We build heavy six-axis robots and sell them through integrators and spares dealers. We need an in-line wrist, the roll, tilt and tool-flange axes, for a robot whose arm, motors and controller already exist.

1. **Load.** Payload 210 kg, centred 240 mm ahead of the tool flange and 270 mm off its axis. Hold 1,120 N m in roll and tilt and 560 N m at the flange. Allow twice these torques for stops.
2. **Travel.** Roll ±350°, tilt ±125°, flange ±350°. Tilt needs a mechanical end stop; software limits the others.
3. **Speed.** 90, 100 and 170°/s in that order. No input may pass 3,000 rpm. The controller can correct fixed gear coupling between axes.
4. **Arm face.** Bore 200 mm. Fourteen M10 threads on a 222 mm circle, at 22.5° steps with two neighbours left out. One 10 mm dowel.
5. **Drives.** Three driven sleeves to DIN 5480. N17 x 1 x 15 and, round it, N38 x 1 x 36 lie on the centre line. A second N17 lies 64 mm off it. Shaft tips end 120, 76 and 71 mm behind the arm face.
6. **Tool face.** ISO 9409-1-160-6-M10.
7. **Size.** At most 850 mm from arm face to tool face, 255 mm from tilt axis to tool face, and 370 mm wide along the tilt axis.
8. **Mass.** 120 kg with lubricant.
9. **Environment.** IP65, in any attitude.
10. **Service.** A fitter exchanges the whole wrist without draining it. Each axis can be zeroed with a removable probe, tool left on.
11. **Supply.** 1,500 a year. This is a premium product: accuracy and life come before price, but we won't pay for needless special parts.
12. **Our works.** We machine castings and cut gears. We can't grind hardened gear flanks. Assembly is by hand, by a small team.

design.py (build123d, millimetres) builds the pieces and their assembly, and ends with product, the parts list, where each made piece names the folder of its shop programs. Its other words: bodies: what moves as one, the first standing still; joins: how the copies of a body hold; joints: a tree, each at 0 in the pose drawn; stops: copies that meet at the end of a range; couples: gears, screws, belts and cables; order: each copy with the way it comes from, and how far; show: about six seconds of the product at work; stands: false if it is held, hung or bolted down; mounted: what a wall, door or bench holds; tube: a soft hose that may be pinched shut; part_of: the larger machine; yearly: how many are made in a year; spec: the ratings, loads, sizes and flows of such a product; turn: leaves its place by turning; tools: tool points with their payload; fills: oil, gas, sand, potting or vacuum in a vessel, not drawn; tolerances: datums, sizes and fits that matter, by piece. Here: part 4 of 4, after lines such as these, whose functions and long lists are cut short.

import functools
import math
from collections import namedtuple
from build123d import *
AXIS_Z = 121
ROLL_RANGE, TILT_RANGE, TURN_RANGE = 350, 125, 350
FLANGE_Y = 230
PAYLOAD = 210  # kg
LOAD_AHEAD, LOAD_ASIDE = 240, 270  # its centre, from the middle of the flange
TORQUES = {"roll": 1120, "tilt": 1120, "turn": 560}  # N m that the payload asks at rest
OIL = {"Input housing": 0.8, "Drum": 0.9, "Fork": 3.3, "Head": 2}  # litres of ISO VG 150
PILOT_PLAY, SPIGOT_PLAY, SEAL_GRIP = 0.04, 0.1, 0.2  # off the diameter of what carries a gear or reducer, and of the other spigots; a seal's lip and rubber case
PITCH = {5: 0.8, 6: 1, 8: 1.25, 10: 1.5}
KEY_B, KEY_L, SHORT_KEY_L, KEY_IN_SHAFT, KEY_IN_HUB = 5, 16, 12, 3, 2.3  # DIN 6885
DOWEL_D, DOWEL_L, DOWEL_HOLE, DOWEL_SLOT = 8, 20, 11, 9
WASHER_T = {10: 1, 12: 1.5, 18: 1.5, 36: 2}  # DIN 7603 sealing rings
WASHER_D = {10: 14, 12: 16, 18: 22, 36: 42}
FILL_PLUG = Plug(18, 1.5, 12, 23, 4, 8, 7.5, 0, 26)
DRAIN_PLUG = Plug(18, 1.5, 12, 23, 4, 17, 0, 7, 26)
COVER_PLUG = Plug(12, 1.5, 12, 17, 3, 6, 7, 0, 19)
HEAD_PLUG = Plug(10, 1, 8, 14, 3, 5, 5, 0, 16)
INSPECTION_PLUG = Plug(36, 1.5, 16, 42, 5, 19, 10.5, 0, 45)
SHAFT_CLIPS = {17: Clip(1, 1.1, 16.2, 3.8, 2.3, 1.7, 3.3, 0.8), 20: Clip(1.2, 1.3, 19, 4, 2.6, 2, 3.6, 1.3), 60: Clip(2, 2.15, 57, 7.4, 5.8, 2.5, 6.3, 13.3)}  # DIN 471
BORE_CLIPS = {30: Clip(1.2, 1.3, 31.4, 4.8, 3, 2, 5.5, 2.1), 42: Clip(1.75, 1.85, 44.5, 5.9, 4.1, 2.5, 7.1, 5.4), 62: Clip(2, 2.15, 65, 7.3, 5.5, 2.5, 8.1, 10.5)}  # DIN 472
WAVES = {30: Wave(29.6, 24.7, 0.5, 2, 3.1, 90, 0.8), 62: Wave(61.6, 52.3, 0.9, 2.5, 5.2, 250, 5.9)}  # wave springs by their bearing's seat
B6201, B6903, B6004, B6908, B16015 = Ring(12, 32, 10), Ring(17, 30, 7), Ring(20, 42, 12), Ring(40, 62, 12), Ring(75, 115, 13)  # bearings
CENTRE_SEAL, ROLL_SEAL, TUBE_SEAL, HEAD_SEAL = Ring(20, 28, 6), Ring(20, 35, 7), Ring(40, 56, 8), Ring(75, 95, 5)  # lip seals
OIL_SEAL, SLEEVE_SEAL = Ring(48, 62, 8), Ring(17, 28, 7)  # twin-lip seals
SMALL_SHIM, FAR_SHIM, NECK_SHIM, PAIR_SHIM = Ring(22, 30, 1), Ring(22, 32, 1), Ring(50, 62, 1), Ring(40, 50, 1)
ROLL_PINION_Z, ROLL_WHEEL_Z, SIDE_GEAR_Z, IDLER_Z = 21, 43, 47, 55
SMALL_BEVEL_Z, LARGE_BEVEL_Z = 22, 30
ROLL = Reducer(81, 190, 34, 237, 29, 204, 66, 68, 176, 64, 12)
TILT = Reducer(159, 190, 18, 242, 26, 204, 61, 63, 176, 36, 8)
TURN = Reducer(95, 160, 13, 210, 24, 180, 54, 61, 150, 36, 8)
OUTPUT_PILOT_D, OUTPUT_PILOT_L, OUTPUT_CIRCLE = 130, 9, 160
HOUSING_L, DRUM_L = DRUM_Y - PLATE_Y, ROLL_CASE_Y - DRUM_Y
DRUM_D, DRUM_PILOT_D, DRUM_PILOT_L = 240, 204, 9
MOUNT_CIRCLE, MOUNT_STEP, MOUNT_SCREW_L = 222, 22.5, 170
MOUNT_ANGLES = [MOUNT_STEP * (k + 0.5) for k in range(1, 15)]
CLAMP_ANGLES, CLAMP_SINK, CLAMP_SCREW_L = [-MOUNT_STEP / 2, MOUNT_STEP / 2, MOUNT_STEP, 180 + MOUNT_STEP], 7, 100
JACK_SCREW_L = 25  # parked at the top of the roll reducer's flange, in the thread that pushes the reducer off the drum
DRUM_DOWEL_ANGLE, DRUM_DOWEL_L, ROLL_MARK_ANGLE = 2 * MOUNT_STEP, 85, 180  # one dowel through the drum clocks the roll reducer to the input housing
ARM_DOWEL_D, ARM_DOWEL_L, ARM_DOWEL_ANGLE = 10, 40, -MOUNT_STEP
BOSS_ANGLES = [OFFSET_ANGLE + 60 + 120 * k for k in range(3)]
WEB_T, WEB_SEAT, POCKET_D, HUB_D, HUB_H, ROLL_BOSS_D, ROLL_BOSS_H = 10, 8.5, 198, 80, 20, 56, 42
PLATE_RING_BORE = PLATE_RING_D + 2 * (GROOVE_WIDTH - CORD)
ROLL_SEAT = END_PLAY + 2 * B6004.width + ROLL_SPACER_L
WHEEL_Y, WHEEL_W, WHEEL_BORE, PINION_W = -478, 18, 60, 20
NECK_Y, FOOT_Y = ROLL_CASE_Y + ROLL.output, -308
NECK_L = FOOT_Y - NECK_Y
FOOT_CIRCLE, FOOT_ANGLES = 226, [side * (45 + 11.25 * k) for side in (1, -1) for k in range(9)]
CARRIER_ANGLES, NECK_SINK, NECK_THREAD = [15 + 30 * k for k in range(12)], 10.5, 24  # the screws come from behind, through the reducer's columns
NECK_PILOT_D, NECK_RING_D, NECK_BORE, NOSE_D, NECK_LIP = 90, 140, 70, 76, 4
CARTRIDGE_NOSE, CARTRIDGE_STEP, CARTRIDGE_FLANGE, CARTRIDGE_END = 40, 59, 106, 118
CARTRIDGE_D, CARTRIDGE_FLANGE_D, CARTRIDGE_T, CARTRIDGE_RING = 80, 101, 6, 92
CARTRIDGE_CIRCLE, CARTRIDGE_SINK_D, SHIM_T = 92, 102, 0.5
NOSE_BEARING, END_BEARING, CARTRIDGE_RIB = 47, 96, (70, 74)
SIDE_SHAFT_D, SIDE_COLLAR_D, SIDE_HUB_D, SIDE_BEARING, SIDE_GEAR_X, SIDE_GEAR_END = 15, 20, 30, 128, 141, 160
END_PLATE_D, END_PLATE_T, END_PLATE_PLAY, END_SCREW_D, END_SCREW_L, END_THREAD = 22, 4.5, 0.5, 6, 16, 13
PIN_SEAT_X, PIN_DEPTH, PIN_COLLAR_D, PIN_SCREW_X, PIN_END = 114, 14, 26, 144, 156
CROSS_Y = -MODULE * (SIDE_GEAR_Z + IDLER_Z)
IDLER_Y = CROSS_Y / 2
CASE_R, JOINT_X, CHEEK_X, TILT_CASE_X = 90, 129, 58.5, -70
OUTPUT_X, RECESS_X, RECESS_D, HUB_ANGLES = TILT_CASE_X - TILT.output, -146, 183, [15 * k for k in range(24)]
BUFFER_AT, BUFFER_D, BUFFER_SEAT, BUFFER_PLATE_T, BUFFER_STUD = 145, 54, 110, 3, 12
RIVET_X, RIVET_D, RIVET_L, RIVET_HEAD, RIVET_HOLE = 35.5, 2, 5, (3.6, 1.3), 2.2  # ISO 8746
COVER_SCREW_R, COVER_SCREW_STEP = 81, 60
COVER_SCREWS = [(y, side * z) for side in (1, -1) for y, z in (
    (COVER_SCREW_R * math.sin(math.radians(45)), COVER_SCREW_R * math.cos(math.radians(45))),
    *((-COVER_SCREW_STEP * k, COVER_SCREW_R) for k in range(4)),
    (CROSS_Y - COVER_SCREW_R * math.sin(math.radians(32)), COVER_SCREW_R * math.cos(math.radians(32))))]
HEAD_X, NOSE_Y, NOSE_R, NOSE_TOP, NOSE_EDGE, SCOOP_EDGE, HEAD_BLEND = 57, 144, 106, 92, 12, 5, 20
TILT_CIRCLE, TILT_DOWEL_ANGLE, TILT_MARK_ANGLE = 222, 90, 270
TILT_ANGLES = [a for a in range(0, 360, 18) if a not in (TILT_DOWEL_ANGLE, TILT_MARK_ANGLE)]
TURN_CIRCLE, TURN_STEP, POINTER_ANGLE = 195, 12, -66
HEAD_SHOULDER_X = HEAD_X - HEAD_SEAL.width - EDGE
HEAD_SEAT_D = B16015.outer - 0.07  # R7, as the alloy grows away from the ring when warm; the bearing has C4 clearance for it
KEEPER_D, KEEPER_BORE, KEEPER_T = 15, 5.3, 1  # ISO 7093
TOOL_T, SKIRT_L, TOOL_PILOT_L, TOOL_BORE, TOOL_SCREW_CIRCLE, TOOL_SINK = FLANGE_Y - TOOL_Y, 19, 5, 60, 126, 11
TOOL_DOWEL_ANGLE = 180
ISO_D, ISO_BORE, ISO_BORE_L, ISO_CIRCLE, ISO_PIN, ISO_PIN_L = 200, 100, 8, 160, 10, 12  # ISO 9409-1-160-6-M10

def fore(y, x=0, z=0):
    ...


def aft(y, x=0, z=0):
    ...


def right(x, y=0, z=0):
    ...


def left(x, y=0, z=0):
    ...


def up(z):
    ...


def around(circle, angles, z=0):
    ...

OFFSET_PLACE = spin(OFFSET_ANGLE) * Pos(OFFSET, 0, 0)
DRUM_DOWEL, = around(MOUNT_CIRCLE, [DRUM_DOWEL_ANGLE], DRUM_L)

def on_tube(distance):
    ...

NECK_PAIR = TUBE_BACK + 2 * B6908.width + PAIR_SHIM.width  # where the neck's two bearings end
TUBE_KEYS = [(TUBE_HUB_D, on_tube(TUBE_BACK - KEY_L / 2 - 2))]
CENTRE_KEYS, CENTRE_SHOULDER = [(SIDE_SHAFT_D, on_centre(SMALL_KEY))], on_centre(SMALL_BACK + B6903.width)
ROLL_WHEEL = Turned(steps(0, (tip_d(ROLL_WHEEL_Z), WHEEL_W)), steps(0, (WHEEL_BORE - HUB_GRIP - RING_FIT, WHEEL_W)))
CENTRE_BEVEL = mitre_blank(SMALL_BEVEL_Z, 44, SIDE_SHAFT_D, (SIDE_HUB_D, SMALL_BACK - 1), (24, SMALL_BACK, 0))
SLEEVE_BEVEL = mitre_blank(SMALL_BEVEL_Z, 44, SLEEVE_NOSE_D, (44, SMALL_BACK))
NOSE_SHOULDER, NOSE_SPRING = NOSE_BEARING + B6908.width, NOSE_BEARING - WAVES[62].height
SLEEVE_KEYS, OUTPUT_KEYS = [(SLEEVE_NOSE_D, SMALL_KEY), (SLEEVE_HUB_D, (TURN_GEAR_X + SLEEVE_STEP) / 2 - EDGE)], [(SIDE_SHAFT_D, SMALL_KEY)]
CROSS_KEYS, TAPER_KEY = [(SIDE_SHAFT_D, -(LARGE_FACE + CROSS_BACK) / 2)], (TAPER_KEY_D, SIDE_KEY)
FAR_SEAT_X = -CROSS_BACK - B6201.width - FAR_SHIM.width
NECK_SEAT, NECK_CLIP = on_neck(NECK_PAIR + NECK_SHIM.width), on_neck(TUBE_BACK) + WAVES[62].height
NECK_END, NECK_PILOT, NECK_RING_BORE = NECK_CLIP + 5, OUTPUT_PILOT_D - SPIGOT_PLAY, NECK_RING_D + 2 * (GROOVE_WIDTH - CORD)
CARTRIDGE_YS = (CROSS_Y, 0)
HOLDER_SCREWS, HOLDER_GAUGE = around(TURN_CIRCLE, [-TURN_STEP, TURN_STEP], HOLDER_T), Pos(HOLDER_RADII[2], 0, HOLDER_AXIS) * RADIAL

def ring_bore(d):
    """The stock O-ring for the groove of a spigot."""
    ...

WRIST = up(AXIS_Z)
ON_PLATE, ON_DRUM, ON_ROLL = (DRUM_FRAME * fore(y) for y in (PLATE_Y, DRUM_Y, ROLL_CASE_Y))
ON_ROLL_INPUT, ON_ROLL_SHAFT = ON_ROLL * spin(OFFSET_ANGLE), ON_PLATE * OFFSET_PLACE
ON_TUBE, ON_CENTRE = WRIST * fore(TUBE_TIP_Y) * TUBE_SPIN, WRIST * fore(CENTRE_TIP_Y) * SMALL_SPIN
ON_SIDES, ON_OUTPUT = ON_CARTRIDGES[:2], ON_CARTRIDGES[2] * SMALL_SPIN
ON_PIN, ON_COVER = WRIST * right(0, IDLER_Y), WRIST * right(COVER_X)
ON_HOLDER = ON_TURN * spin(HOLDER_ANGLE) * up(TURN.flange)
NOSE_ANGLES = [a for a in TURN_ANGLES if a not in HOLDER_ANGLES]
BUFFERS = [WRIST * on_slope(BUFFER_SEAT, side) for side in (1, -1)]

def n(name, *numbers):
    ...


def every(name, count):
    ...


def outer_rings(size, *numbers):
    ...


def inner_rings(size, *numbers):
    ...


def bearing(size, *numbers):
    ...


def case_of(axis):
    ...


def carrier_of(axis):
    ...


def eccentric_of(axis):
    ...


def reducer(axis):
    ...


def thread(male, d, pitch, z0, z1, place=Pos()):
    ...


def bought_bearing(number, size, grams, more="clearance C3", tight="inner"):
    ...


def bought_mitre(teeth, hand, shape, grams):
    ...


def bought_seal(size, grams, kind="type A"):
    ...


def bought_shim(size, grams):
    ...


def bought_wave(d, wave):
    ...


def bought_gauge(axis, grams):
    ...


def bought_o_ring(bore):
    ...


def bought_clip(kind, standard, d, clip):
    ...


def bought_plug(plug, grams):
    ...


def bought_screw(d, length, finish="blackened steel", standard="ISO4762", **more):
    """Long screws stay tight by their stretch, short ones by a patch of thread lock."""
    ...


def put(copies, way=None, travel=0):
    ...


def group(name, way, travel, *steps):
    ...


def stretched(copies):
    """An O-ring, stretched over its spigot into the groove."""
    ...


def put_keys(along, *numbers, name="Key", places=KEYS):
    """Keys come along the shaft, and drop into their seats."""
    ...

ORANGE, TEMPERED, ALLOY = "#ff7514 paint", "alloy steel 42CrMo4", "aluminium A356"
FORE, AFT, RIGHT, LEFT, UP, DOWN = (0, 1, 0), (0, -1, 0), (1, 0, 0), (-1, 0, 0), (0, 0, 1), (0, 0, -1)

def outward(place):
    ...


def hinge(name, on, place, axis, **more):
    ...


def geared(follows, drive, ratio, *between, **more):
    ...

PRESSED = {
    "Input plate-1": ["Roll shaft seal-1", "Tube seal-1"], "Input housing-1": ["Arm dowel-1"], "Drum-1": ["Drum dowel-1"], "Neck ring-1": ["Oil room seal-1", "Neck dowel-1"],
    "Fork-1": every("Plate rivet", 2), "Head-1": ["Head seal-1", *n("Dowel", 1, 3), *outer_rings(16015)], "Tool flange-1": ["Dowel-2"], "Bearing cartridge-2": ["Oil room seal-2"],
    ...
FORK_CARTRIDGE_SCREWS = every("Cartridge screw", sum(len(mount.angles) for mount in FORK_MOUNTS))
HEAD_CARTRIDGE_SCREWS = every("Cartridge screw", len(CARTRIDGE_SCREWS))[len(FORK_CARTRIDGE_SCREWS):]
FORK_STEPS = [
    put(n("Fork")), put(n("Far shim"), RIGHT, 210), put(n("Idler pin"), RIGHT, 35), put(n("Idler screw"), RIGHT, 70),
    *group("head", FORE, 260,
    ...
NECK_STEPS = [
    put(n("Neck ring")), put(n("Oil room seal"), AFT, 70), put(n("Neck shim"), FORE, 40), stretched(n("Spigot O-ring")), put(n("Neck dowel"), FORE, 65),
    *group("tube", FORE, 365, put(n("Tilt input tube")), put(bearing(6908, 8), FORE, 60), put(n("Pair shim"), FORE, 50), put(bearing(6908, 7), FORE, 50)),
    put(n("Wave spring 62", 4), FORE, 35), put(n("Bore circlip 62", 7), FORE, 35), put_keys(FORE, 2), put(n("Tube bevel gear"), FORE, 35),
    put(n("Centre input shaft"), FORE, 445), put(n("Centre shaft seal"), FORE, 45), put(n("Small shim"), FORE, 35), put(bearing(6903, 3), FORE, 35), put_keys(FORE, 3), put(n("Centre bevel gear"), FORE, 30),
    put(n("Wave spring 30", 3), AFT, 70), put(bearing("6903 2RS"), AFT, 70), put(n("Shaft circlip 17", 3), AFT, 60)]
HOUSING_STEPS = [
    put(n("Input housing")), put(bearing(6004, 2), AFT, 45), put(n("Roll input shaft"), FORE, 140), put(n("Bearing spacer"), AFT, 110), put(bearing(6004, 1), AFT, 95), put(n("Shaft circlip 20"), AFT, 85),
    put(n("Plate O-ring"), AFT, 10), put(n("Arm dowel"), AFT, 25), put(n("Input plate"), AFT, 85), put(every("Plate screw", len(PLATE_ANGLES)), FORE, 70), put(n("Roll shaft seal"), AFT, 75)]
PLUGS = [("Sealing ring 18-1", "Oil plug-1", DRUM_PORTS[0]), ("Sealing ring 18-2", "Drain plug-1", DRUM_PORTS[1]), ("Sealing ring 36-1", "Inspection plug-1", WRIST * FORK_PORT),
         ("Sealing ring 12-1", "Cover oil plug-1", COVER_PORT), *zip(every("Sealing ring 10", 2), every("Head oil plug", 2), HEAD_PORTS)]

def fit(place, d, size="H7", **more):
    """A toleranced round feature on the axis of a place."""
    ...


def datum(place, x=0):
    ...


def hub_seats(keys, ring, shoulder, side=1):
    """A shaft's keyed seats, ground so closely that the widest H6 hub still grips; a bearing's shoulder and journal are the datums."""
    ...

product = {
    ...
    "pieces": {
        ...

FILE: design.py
        "Sleeve bevel gear": bought_mitre(SMALL_BEVEL_Z, "right", SLEEVE_BEVEL, 190), "Centre bevel gear": bought_mitre(SMALL_BEVEL_Z, "left", CENTRE_BEVEL, 190),
        **bought_bearing(6908, B6908, 112), **bought_bearing(6903, B6903, 18), **bought_bearing(6004, B6004, 69), **bought_bearing("6004 idler", B6004, 69, tight="outer"), **bought_bearing(6201, B6201, 37),
        **bought_bearing(16015, B16015, 460, "clearance C4", "outer"), **bought_bearing("6903 2RS", B6903, 18, "clearance C3, sealed and greased for life"),
        "Centre shaft seal": bought_seal(CENTRE_SEAL, 3), "Roll shaft seal": bought_seal(ROLL_SEAL, 7), "Tube seal": bought_seal(TUBE_SEAL, 14), "Head seal": bought_seal(HEAD_SEAL, 24),
        **{name: bought_seal(size, grams, "twin lips back to back, to part two oils") for name, size, grams in (("Oil room seal", OIL_SEAL, 17), ("Sleeve seal", SLEEVE_SEAL, 5))},
        "Small shim": bought_shim(SMALL_SHIM, 2.5), "Far shim": bought_shim(FAR_SHIM, 3.2), "Neck shim": bought_shim(NECK_SHIM, 8.1), "Pair shim": bought_shim(PAIR_SHIM, 5.4),
        **{f"Wave spring {d}": bought_wave(d, wave) for d, wave in WAVES.items()},
        "Plate O-ring": bought_o_ring(PLATE_RING_BORE), "Neck O-ring": bought_o_ring(NECK_RING_BORE),
        **{f"{name} O-ring": bought_o_ring(ring_bore(d)) for name, d in (("Drum", DRUM_PILOT_D), ("Reducer", ROLL.pilot_d), ("Nose", TURN.pilot_d), ("Spigot", OUTPUT_PILOT_D), ("Cartridge", CARTRIDGE_D))},
        **{name: {"bought": f"parallel key DIN6885 A {KEY_B} x {KEY_B} x {length}, steel C45", "material": "steel C45", "finish": "steel", "grams": grams}
           for name, length, grams in (("Key", KEY_L, 2.9), ("Short key", SHORT_KEY_L, 2.1))},
        **{f"Shaft circlip {d}": bought_clip("shaft", 471, d, clip) for d, clip in SHAFT_CLIPS.items()},
        **{f"Bore circlip {d}": bought_clip("bore", 472, d, clip) for d, clip in BORE_CLIPS.items()},
        "Mounting screw": bought_screw(10, MOUNT_SCREW_L, "black zinc flake", hosted=True), "Drum screw": bought_screw(6, CLAMP_SCREW_L, ORANGE),
        "Jack screw": bought_screw(8, JACK_SCREW_L, ORANGE), "Plate screw": bought_screw(8, 25), "Boss screw": bought_screw(6, 25, "zinc flake steel"),
        "Neck screw": bought_screw(10, 110), "Foot screw": bought_screw(10, 40, ORANGE), "Cartridge screw": bought_screw(5, 16), "Cover screw": bought_screw(6, 25, ORANGE),
        "Hub screw": bought_screw(10, 35, ORANGE), "Tilt case screw": bought_screw(10, 45, ORANGE), "Nose screw": bought_screw(8, 40, ORANGE), "Holder screw": bought_screw(8, 45, ORANGE),
        "Flange screw": bought_screw(10, 30, ORANGE), "Idler screw": bought_screw(6, 55), "Keeper screw": bought_screw(5, 12),
        "End screw": bought_screw(END_SCREW_D, END_SCREW_L, standard="ISO10642"),
        "Plate rivet": {"bought": f"round head grooved pin ISO 8746 {RIVET_D} x {RIVET_L}, stainless", "material": "stainless steel 304", "finish": "stainless steel", "grams": 0.2},
        "Keeper washer": {"bought": f"large washer ISO7093 M5, {KEEPER_D} x {KEEPER_T}, zinc steel", "material": "mild steel S235", "finish": "zinc steel", "grams": 1.2},
        **{name: {"bought": f"ISO2338 {d}x{length}"} for name, d, length in (
            ("Arm dowel", ARM_DOWEL_D, ARM_DOWEL_L), ("Drum dowel", DOWEL_D, DRUM_DOWEL_L), ("Neck dowel", DOWEL_D, NECK_L + DOWEL_L), ("Dowel", DOWEL_D, DOWEL_L))},
        **{f"Sealing ring {d}": {"bought": f"flat sealing ring DIN 7603 {d} x {WASHER_D[d]} x {WASHER_T[d]}, copper, for M{d}", "material": "copper", "finish": "copper", "grams": g} for d, g in ((36, 6.4), (18, 1.6), (12, 1.1), (10, 0.7))},
        "Oil plug": bought_plug(FILL_PLUG, 32), "Drain plug": bought_plug(DRAIN_PLUG, 49), "Cover oil plug": bought_plug(COVER_PLUG, 13), "Head oil plug": bought_plug(HEAD_PLUG, 7),
        "Inspection plug": bought_plug(INSPECTION_PLUG, 146),
        "Buffer plate": {"bought": "rubber stop buffer 54 x 14, stud M8", "material": "mild steel S235", "finish": ORANGE, "grams": 58, "threads": [thread(True, 8, PITCH[8], 0, -BUFFER_STUD)]},
        "Buffer pad": {"bought": "rubber stop buffer 54 x 14, stud M8", "material": "rubber NBR", "finish": ORANGE, "grams": 30},
        **{f"{axis} gauge cartridge": bought_gauge(axis, grams) for axis, grams in (("Roll", 70), ("Tilt", 52), ("Flange", 40))},
    },
    "bodies": {
        "drum": n("Input housing"),
        "fork": [*n("Fork"), *n("Neck ring"), *n("Side cover"), *n("Cover gasket"), *n("Hub"), *n("Type plate"), *every("Plate rivet", 2), *carrier_of("Roll"), *carrier_of("Tilt"),
                 *every("Bearing cartridge", 2), *every("Backlash shim", 2), *n("Far shim"), *n("Neck shim"), *n("Wave spring 62", 1, 2, 4), *n("Idler pin"), *n("Idler screw"), *n("Idler spacer"),
                 *outer_rings(6908, 1, 2, 3, 4, 7, 8), *inner_rings("6004 idler", 1, 2), *outer_rings(6201), *inner_rings(16015), *every("Oil room seal", 2), *n("Neck O-ring"),
                 *every("Spigot O-ring", 2), *every("Cartridge O-ring", 2), *n("Shaft circlip 20", 2), *n("Bore circlip 62", 1, 2, 3, 4, 7), *every("Neck screw", len(CARRIER_ANGLES)), *every("Foot screw", len(FOOT_ANGLES)),
                 *FORK_CARTRIDGE_SCREWS, *every("Cover screw", len(COVER_SCREWS)), *every("Hub screw", len(HUB_ANGLES)), *n("Neck dowel"), *n("Sealing ring 36"), *n("Inspection plug"), *n("Sealing ring 12"),
                 *n("Cover oil plug"), *every("Buffer plate", 2), *every("Buffer pad", 2), *n("Roll gauge cartridge"), *n("Tilt gauge cartridge")],
        "head": [*n("Head"), *case_of("Tilt"), *case_of("Flange"), *n("Bearing cartridge", 3), *n("Backlash shim", 3), *n("Wave spring 62", 3), *outer_rings(6908, 5, 6), *outer_rings(16015), *n("Head seal"),
                 *every("Keeper washer", 2), *every("Keeper screw", 2), *n("Zero notch", 2), *n("Zero pointer"), *n("Gauge holder"), *every("Holder screw", 2), *n("Flange gauge cartridge"),
                 *n("Reducer O-ring", 2), *n("Nose O-ring"), *n("Cartridge O-ring", 3), *n("Bore circlip 62", 5, 6), *HEAD_CARTRIDGE_SCREWS, *every("Tilt case screw", len(TILT_ANGLES)),
                 *every("Nose screw", len(NOSE_ANGLES)), *n("Dowel", 1, 3, 4), *every("Sealing ring 10", 2), *every("Head oil plug", 2)],
        "flange": [*n("Tool flange"), *carrier_of("Flange"), *every("Flange screw", len(CARRIER_ANGLES)), *n("Dowel", 2)],
        "roll shaft": [*n("Roll input shaft"), *inner_rings(6004, 1, 2), *n("Shaft circlip 20")],
        "roll wheel": [*n("Roll wheel"), *eccentric_of("Roll"), *n("Key"), *n("Shaft circlip 60")],
        "tube": [*n("Tilt input tube"), *n("Tube bevel gear"), *n("Key", 2), *inner_rings(6908, 7, 8, 9), *n("Pair shim"), *outer_rings(6903, 3), *outer_rings("6903 2RS"), *n("Small shim"), *n("Wave spring 30", 3), *n("Centre shaft seal")],
        "centre shaft": [*n("Centre input shaft"), *n("Centre bevel gear"), *n("Key", 3), *n("Shaft circlip 17", 3), *inner_rings(6903, 3), *inner_rings("6903 2RS")],
        "cross shaft": [*n("Cross shaft"), *n("Cross bevel gear"), *n("Tilt spur gear"), *n("End plate"), *n("End screw"), *n("Key", 4), *n("Short key"), *n("Shaft circlip 17"), *inner_rings(6903), *inner_rings(6201)],
        "cross sleeve": [*n("Hollow bevel shaft"), *n("Sleeve bevel gear"), *n("Flange spur gear"), *n("Key", 5, 6), *inner_rings(6908, 1, 2), *outer_rings(6903), *n("Wave spring 30"), *n("Bore circlip 30")],
        "tilt shaft": [*n("Tilt shaft"), *eccentric_of("Tilt"), *n("Tilt spur gear", 2), *n("End plate", 2), *n("End screw", 2), *n("Short key", 2), *n("Shaft circlip 17", 2), *inner_rings(6903, 2)],
        "tilt sleeve": [*n("Hollow bevel shaft", 2), *n("Sleeve bevel gear", 2), *n("Flange spur gear", 2), *n("Key", 7, 8), *inner_rings(6908, 3, 4), *outer_rings(6903, 2), *n("Small shim", 2), *n("Wave spring 30", 2),
                        *n("Bore circlip 30", 2), *n("Sleeve seal")],
        "flange idler": [*n("Idler gear"), *outer_rings("6004 idler", 1), *n("Bore circlip 42")],
        "tilt idler": [*n("Idler gear", 2), *outer_rings("6004 idler", 2), *n("Bore circlip 42", 2)],
        "output shaft": [*n("Output bevel shaft"), *n("Centre bevel gear", 2), *eccentric_of("Flange"), *n("Key", 9), *inner_rings(6908, 5, 6)],
    },
    "joins": [[piece, holder, "press"] for holder, pieces in PRESSED.items() for piece in pieces],
    "joints": [
        hinge("roll", "drum", WRIST, FORE, moves="fork", range=[-ROLL_RANGE, ROLL_RANGE]),
        hinge("tilt", "fork", WRIST, RIGHT, moves="head", range=[-TILT_RANGE, TILT_RANGE], holds_by=["Tilt reducer seal-1", "Tilt reducer carrier-1"]),
        hinge("turn", "head", WRIST, FORE, moves="flange", range=[-TURN_RANGE, TURN_RANGE]),
        hinge("roll wheel", "drum", ON_ROLL, FORE), hinge("roll shaft", "drum", ON_ROLL_SHAFT, FORE),
        # these two count from the fork: while it rolls, the host's motors turn them along with it
        hinge("tube", "fork", ON_TUBE, FORE), hinge("centre shaft", "fork", ON_CENTRE, FORE),
        hinge("cross shaft", "fork", ON_SIDES[0], RIGHT), hinge("cross sleeve", "fork", ON_SIDES[0], RIGHT),
        hinge("tilt idler", "fork", ON_PIN, RIGHT), hinge("flange idler", "fork", ON_PIN, RIGHT),
        hinge("tilt shaft", "fork", WRIST, RIGHT), hinge("output shaft", "head", WRIST, FORE),
        # its bearings lie in the fork's cartridge, but it counts from the head, whose mitre gear it drives
        hinge("tilt sleeve", "head", WRIST, RIGHT),
    ],
    "stops": [{"joint": "tilt", "at": side * TILT_RANGE, "between": ["Head-1", pad]} for side, pad in zip((1, -1), every("Buffer pad", 2))],
    # power runs from the splined inputs to the axes; the couples are written from each axis back to its input
    "couples": [
        geared("roll wheel", "roll", -ROLL.ratio, "Roll reducer eccentric shaft-1", "Roll reducer disc-1", unit=True),
        geared("roll shaft", "roll wheel", -ROLL_WHEEL_Z / ROLL_PINION_Z, "Roll input shaft-1", "Roll wheel-1"),
        geared("tilt shaft", "tilt", TILT.ratio + 1, "Tilt reducer eccentric shaft-1", "Tilt reducer case-1", unit=True),
        geared("tilt idler", "tilt shaft", -SIDE_GEAR_Z / IDLER_Z, "Idler gear-2", "Tilt spur gear-2"),
        geared("cross shaft", "tilt idler", -IDLER_Z / SIDE_GEAR_Z, "Tilt spur gear-1", "Idler gear-2"),
        geared("tube", "cross shaft", -1, "Tube bevel gear-1", "Cross bevel gear-1"),
        geared("output shaft", "turn", -TURN.ratio, "Flange reducer eccentric shaft-1", "Flange reducer disc-1", unit=True),
        geared("tilt sleeve", "output shaft", -1, "Sleeve bevel gear-2", "Centre bevel gear-2"),
        geared("flange idler", "tilt sleeve", -SIDE_GEAR_Z / IDLER_Z, "Idler gear-1", "Flange spur gear-2"),
        geared("cross sleeve", "flange idler", -IDLER_Z / SIDE_GEAR_Z, "Flange spur gear-1", "Idler gear-1"),
        geared("centre shaft", "cross sleeve", 1, "Centre bevel gear-1", "Sleeve bevel gear-1"),
    ],
    # the payload's centre lies LOAD_AHEAD before this point and LOAD_ASIDE off the axis
    "tools": [{"on": "Tool flange-1", "at": [0, FLANGE_Y, AXIS_Z], "payload_kg": PAYLOAD}],
    "fills": [{"in": f"{room}-1", "of": "synthetic gear oil", "litres": litres} for room, litres in OIL.items()],
    "order": [
        *FORK_STEPS,
        # the drum is built up from the neck backward, so that a straight driver reaches the foot's screws and the neck's
        *group("neck", AFT, 95, *NECK_STEPS), put(every("Foot screw", len(FOOT_ANGLES)), AFT, 75), put(n("Neck O-ring"), AFT, 320),
        # the mounting screws are too long to pass the foot, and ride in the reducer's flange from here on
        *group("roll reducer", AFT, 325, put(reducer("Roll")), stretched(n("Reducer O-ring")), put_keys(AFT, 1), put(n("Roll wheel"), AFT, 30), put(n("Shaft circlip 60"), AFT, 12),
               put(n("Zero notch"), FORE, 20), put(n("Jack screw"), FORE, 35), put(every("Mounting screw", len(MOUNT_ANGLES)), FORE, 180)),
        put(every("Neck screw", len(CARRIER_ANGLES)), AFT, 130), put(bearing(6908, 9), AFT, 150),
        *group("drum", AFT, 260, put(n("Drum")), stretched(n("Drum O-ring")), put(n("Drum dowel"), FORE, 90)), *group("input housing", AFT, 210, *HOUSING_STEPS),
        # four screws hold the drum together until the mounting screws draw it onto the arm; the fork is rolled to bring a flat under the driver
        *[{"put": n("Drum screw", *numbers), "path": [[0, 115, 0], [0, 0, 60 * side]]} for side, numbers in ((1, (1, 2, 3)), (-1, (4,)))],
        put(n("Tube seal"), AFT, 130), put(n("Input boss"), AFT, 110), put(every("Boss screw", len(BOSS_ANGLES)), AFT, 30),
        *group("tool flange", FORE, 30, put(n("Tool flange")), put(n("Dowel", 2), AFT, 30)), put(every("Flange screw", len(CARRIER_ANGLES)), FORE, 50),
        *[put([f"Buffer plate-{k}", f"Buffer pad-{k}"], outward(place), 15) for k, place in enumerate(BUFFERS, 1)],
        put(n("Roll gauge cartridge"), FORE, 80), put(n("Tilt gauge cartridge"), LEFT, 50), put(n("Flange gauge cartridge"), outward(ON_HOLDER * HOLDER_GAUGE), 25),
        *[put([copy], outward(place), 25) for *copies, place in PLUGS for copy in copies],
        put(n("Type plate"), UP, 10), put(every("Plate rivet", 2), UP, 10),
    ],
    "show": [{"move": {"tilt": 100}, "seconds": 1.2}, {"move": {"roll": 180, "turn": -180}, "seconds": 2}, {"move": {"tilt": -100, "turn": 180}, "seconds": 2.2},
             {"move": {"roll": 0, "tilt": 0, "turn": 0}, "seconds": 2}],
    "tolerances": {
        "Fork": {"general": "ISO 2768-mK", "datums": [datum(aft(FOOT_Y), -OUTPUT_CIRCLE / 2), datum(aft(FOOT_Y + 5), OUTPUT_PILOT_D / 2), datum(right(JOINT_X, IDLER_Y), COVER_SCREW_R)],
                 "features": [fit(aft(FOOT_Y + 5), OUTPUT_PILOT_D), fit(left(OUTPUT_X - 5), OUTPUT_PILOT_D, position=0.06), fit(aft(FOOT_Y + 5, z=OUTPUT_CIRCLE / 2), DOWEL_D, position=0.04),
                              *(fit(right(CARTRIDGE_RING, y), CARTRIDGE_D, position=0.04) for y in CARTRIDGE_YS), fit(right(PIN_SEAT_X - 5, IDLER_Y), B6004.bore, position=0.04),
                              fit(right(FAR_SEAT_X + 5, CROSS_Y), B6201.seat, "H6", position=0.04)]},
        "Head": {"general": "ISO 2768-mK", "datums": [datum(left(TILT_CASE_X), TILT.pilot_d / 2 + 5), datum(left(TILT_CASE_X + 10), TILT.pilot_d / 2)],
                 "features": [fit(left(TILT_CASE_X + 10), TILT.pilot_d), fit(left(HEAD_SHOULDER_X - 5), HEAD_SEAT_D, [-0.01, 0.03], position=0.06), fit(left(HEAD_X - 3), HEAD_SEAL.outer, "H8"),
                              fit(fore(NOSE_Y - 5), TURN.pilot_d, position=0.04), fit(fore(CARTRIDGE_RING), CARTRIDGE_D, position=0.04),
                              fit(left(TILT_CASE_X) * around(TILT_CIRCLE, [TILT_DOWEL_ANGLE], -5)[0], DOWEL_D, position=0.04), fit(fore(NOSE_Y) * around(TURN_CIRCLE, [POINTER_ANGLE], -5)[0], DOWEL_D, position=0.04)]},
        "Tool flange": {"general": "ISO 2768-mK", "datums": [[TOOL_BORE / 2 + 10, 0, 0], [TURN.carrier_d / 2, 0, -TOOL_PILOT_L / 2]],
                        "features": [fit(up(-TOOL_PILOT_L / 2), TURN.carrier_d), fit(up(TOOL_T - 4), ISO_D, "h8"), fit(up(TOOL_T - ISO_BORE_L / 2), ISO_BORE),
                                     fit(around(TOOL_SCREW_CIRCLE, [TOOL_DOWEL_ANGLE], 5)[0], DOWEL_D, position=0.04), fit(around(ISO_CIRCLE, [0], TOOL_T - 5)[0], ISO_PIN, position=0.05)]},
        "Neck ring": {"general": "ISO 2768-mK", "datums": [[-OUTPUT_CIRCLE / 2, 0, NECK_L], [(OUTPUT_PILOT_D - PILOT_PLAY) / 2, 0, NECK_L + 1]],
                      "features": [fit(up(NECK_L + 1), OUTPUT_PILOT_D - PILOT_PLAY, "h7"), fit(up(-OUTPUT_PILOT_L / 2), NECK_PILOT_D - PILOT_PLAY, "h7", position=0.04),
                                   fit(up(NECK_SEAT + 10), B6908.seat, "H6", position=0.03), fit(around(OUTPUT_CIRCLE, [0], NECK_L / 2)[0], DOWEL_D, position=0.04)]},
        "Drum": {"general": "ISO 2768-mK", "datums": [[DRUM_D / 2 - 3, 0, DRUM_L], [ROLL.pilot_d / 2, 0, DRUM_L - 10]],
                 "features": [fit(up(DRUM_L - 10), ROLL.pilot_d), fit(up(-1), DRUM_PILOT_D - PILOT_PLAY, "h7", position=0.04), fit(DRUM_DOWEL * up(-DRUM_L / 2), DOWEL_D, position=0.04)]},
        "Input housing": {"general": "ISO 2768-mK", "datums": [[DRUM_D / 2 - 3, 0, HOUSING_L], [DRUM_PILOT_D / 2, 0, HOUSING_L - 5]],
                          "features": [fit(up(HOUSING_L - 5), DRUM_PILOT_D), fit(up(HUB_H / 2), B6908.seat, "H6", position=0.04), fit(OFFSET_PLACE * up(ROLL_SEAT / 2), B6004.seat, "H6", position=0.04),
                                       fit(around(MOUNT_CIRCLE, [DRUM_DOWEL_ANGLE], HOUSING_L - 5)[0], DOWEL_D, position=0.04)]},
        "Bearing cartridge": {"general": "ISO 2768-mK", "datums": [[CARTRIDGE_CIRCLE / 2, 0, CARTRIDGE_FLANGE], [(CARTRIDGE_D - PILOT_PLAY) / 2, 0, CARTRIDGE_RIB[0]]],
                              "features": [fit(up(CARTRIDGE_RIB[0]), CARTRIDGE_D - PILOT_PLAY, "js6"), *(fit(up(z + 5), B6908.seat, "H6", position=0.02) for z in (NOSE_BEARING, END_BEARING))]},
        "Tilt input tube": hub_seats(TUBE_KEYS, B6908, on_tube(NECK_PAIR)), "Centre input shaft": hub_seats(CENTRE_KEYS, B6903, CENTRE_SHOULDER), "Cross shaft": hub_seats(CROSS_KEYS, B6903, SIDE_BEARING),
        "Hollow bevel shaft": hub_seats(SLEEVE_KEYS, B6908, NOSE_SHOULDER, -1), "Output bevel shaft": hub_seats(OUTPUT_KEYS, B6908, NOSE_SHOULDER, -1),
        "Roll wheel": {"general": "ISO 2768-mK", "features": [fit(up(WHEEL_W / 2), ROLL_WHEEL.bore[0][0], "JS6")]},  # for the reducer's h6 seat
    },
    "spec": {
        "grams": 120000,
        "ip": 65,
        "mates": [["Tool flange-1", "PCD 160"], ["Input plate-1", "PCD 222"]],
        "loads": [{"on": "Tool flange-1", "newtons": round(9.81 * PAYLOAD), "way": DOWN, "at": [LOAD_ASIDE, FLANGE_Y + LOAD_AHEAD, AXIS_Z]},
                  *[{"joint": joint, "newton_metres": torque} for joint, torque in TORQUES.items()]],
    },
}
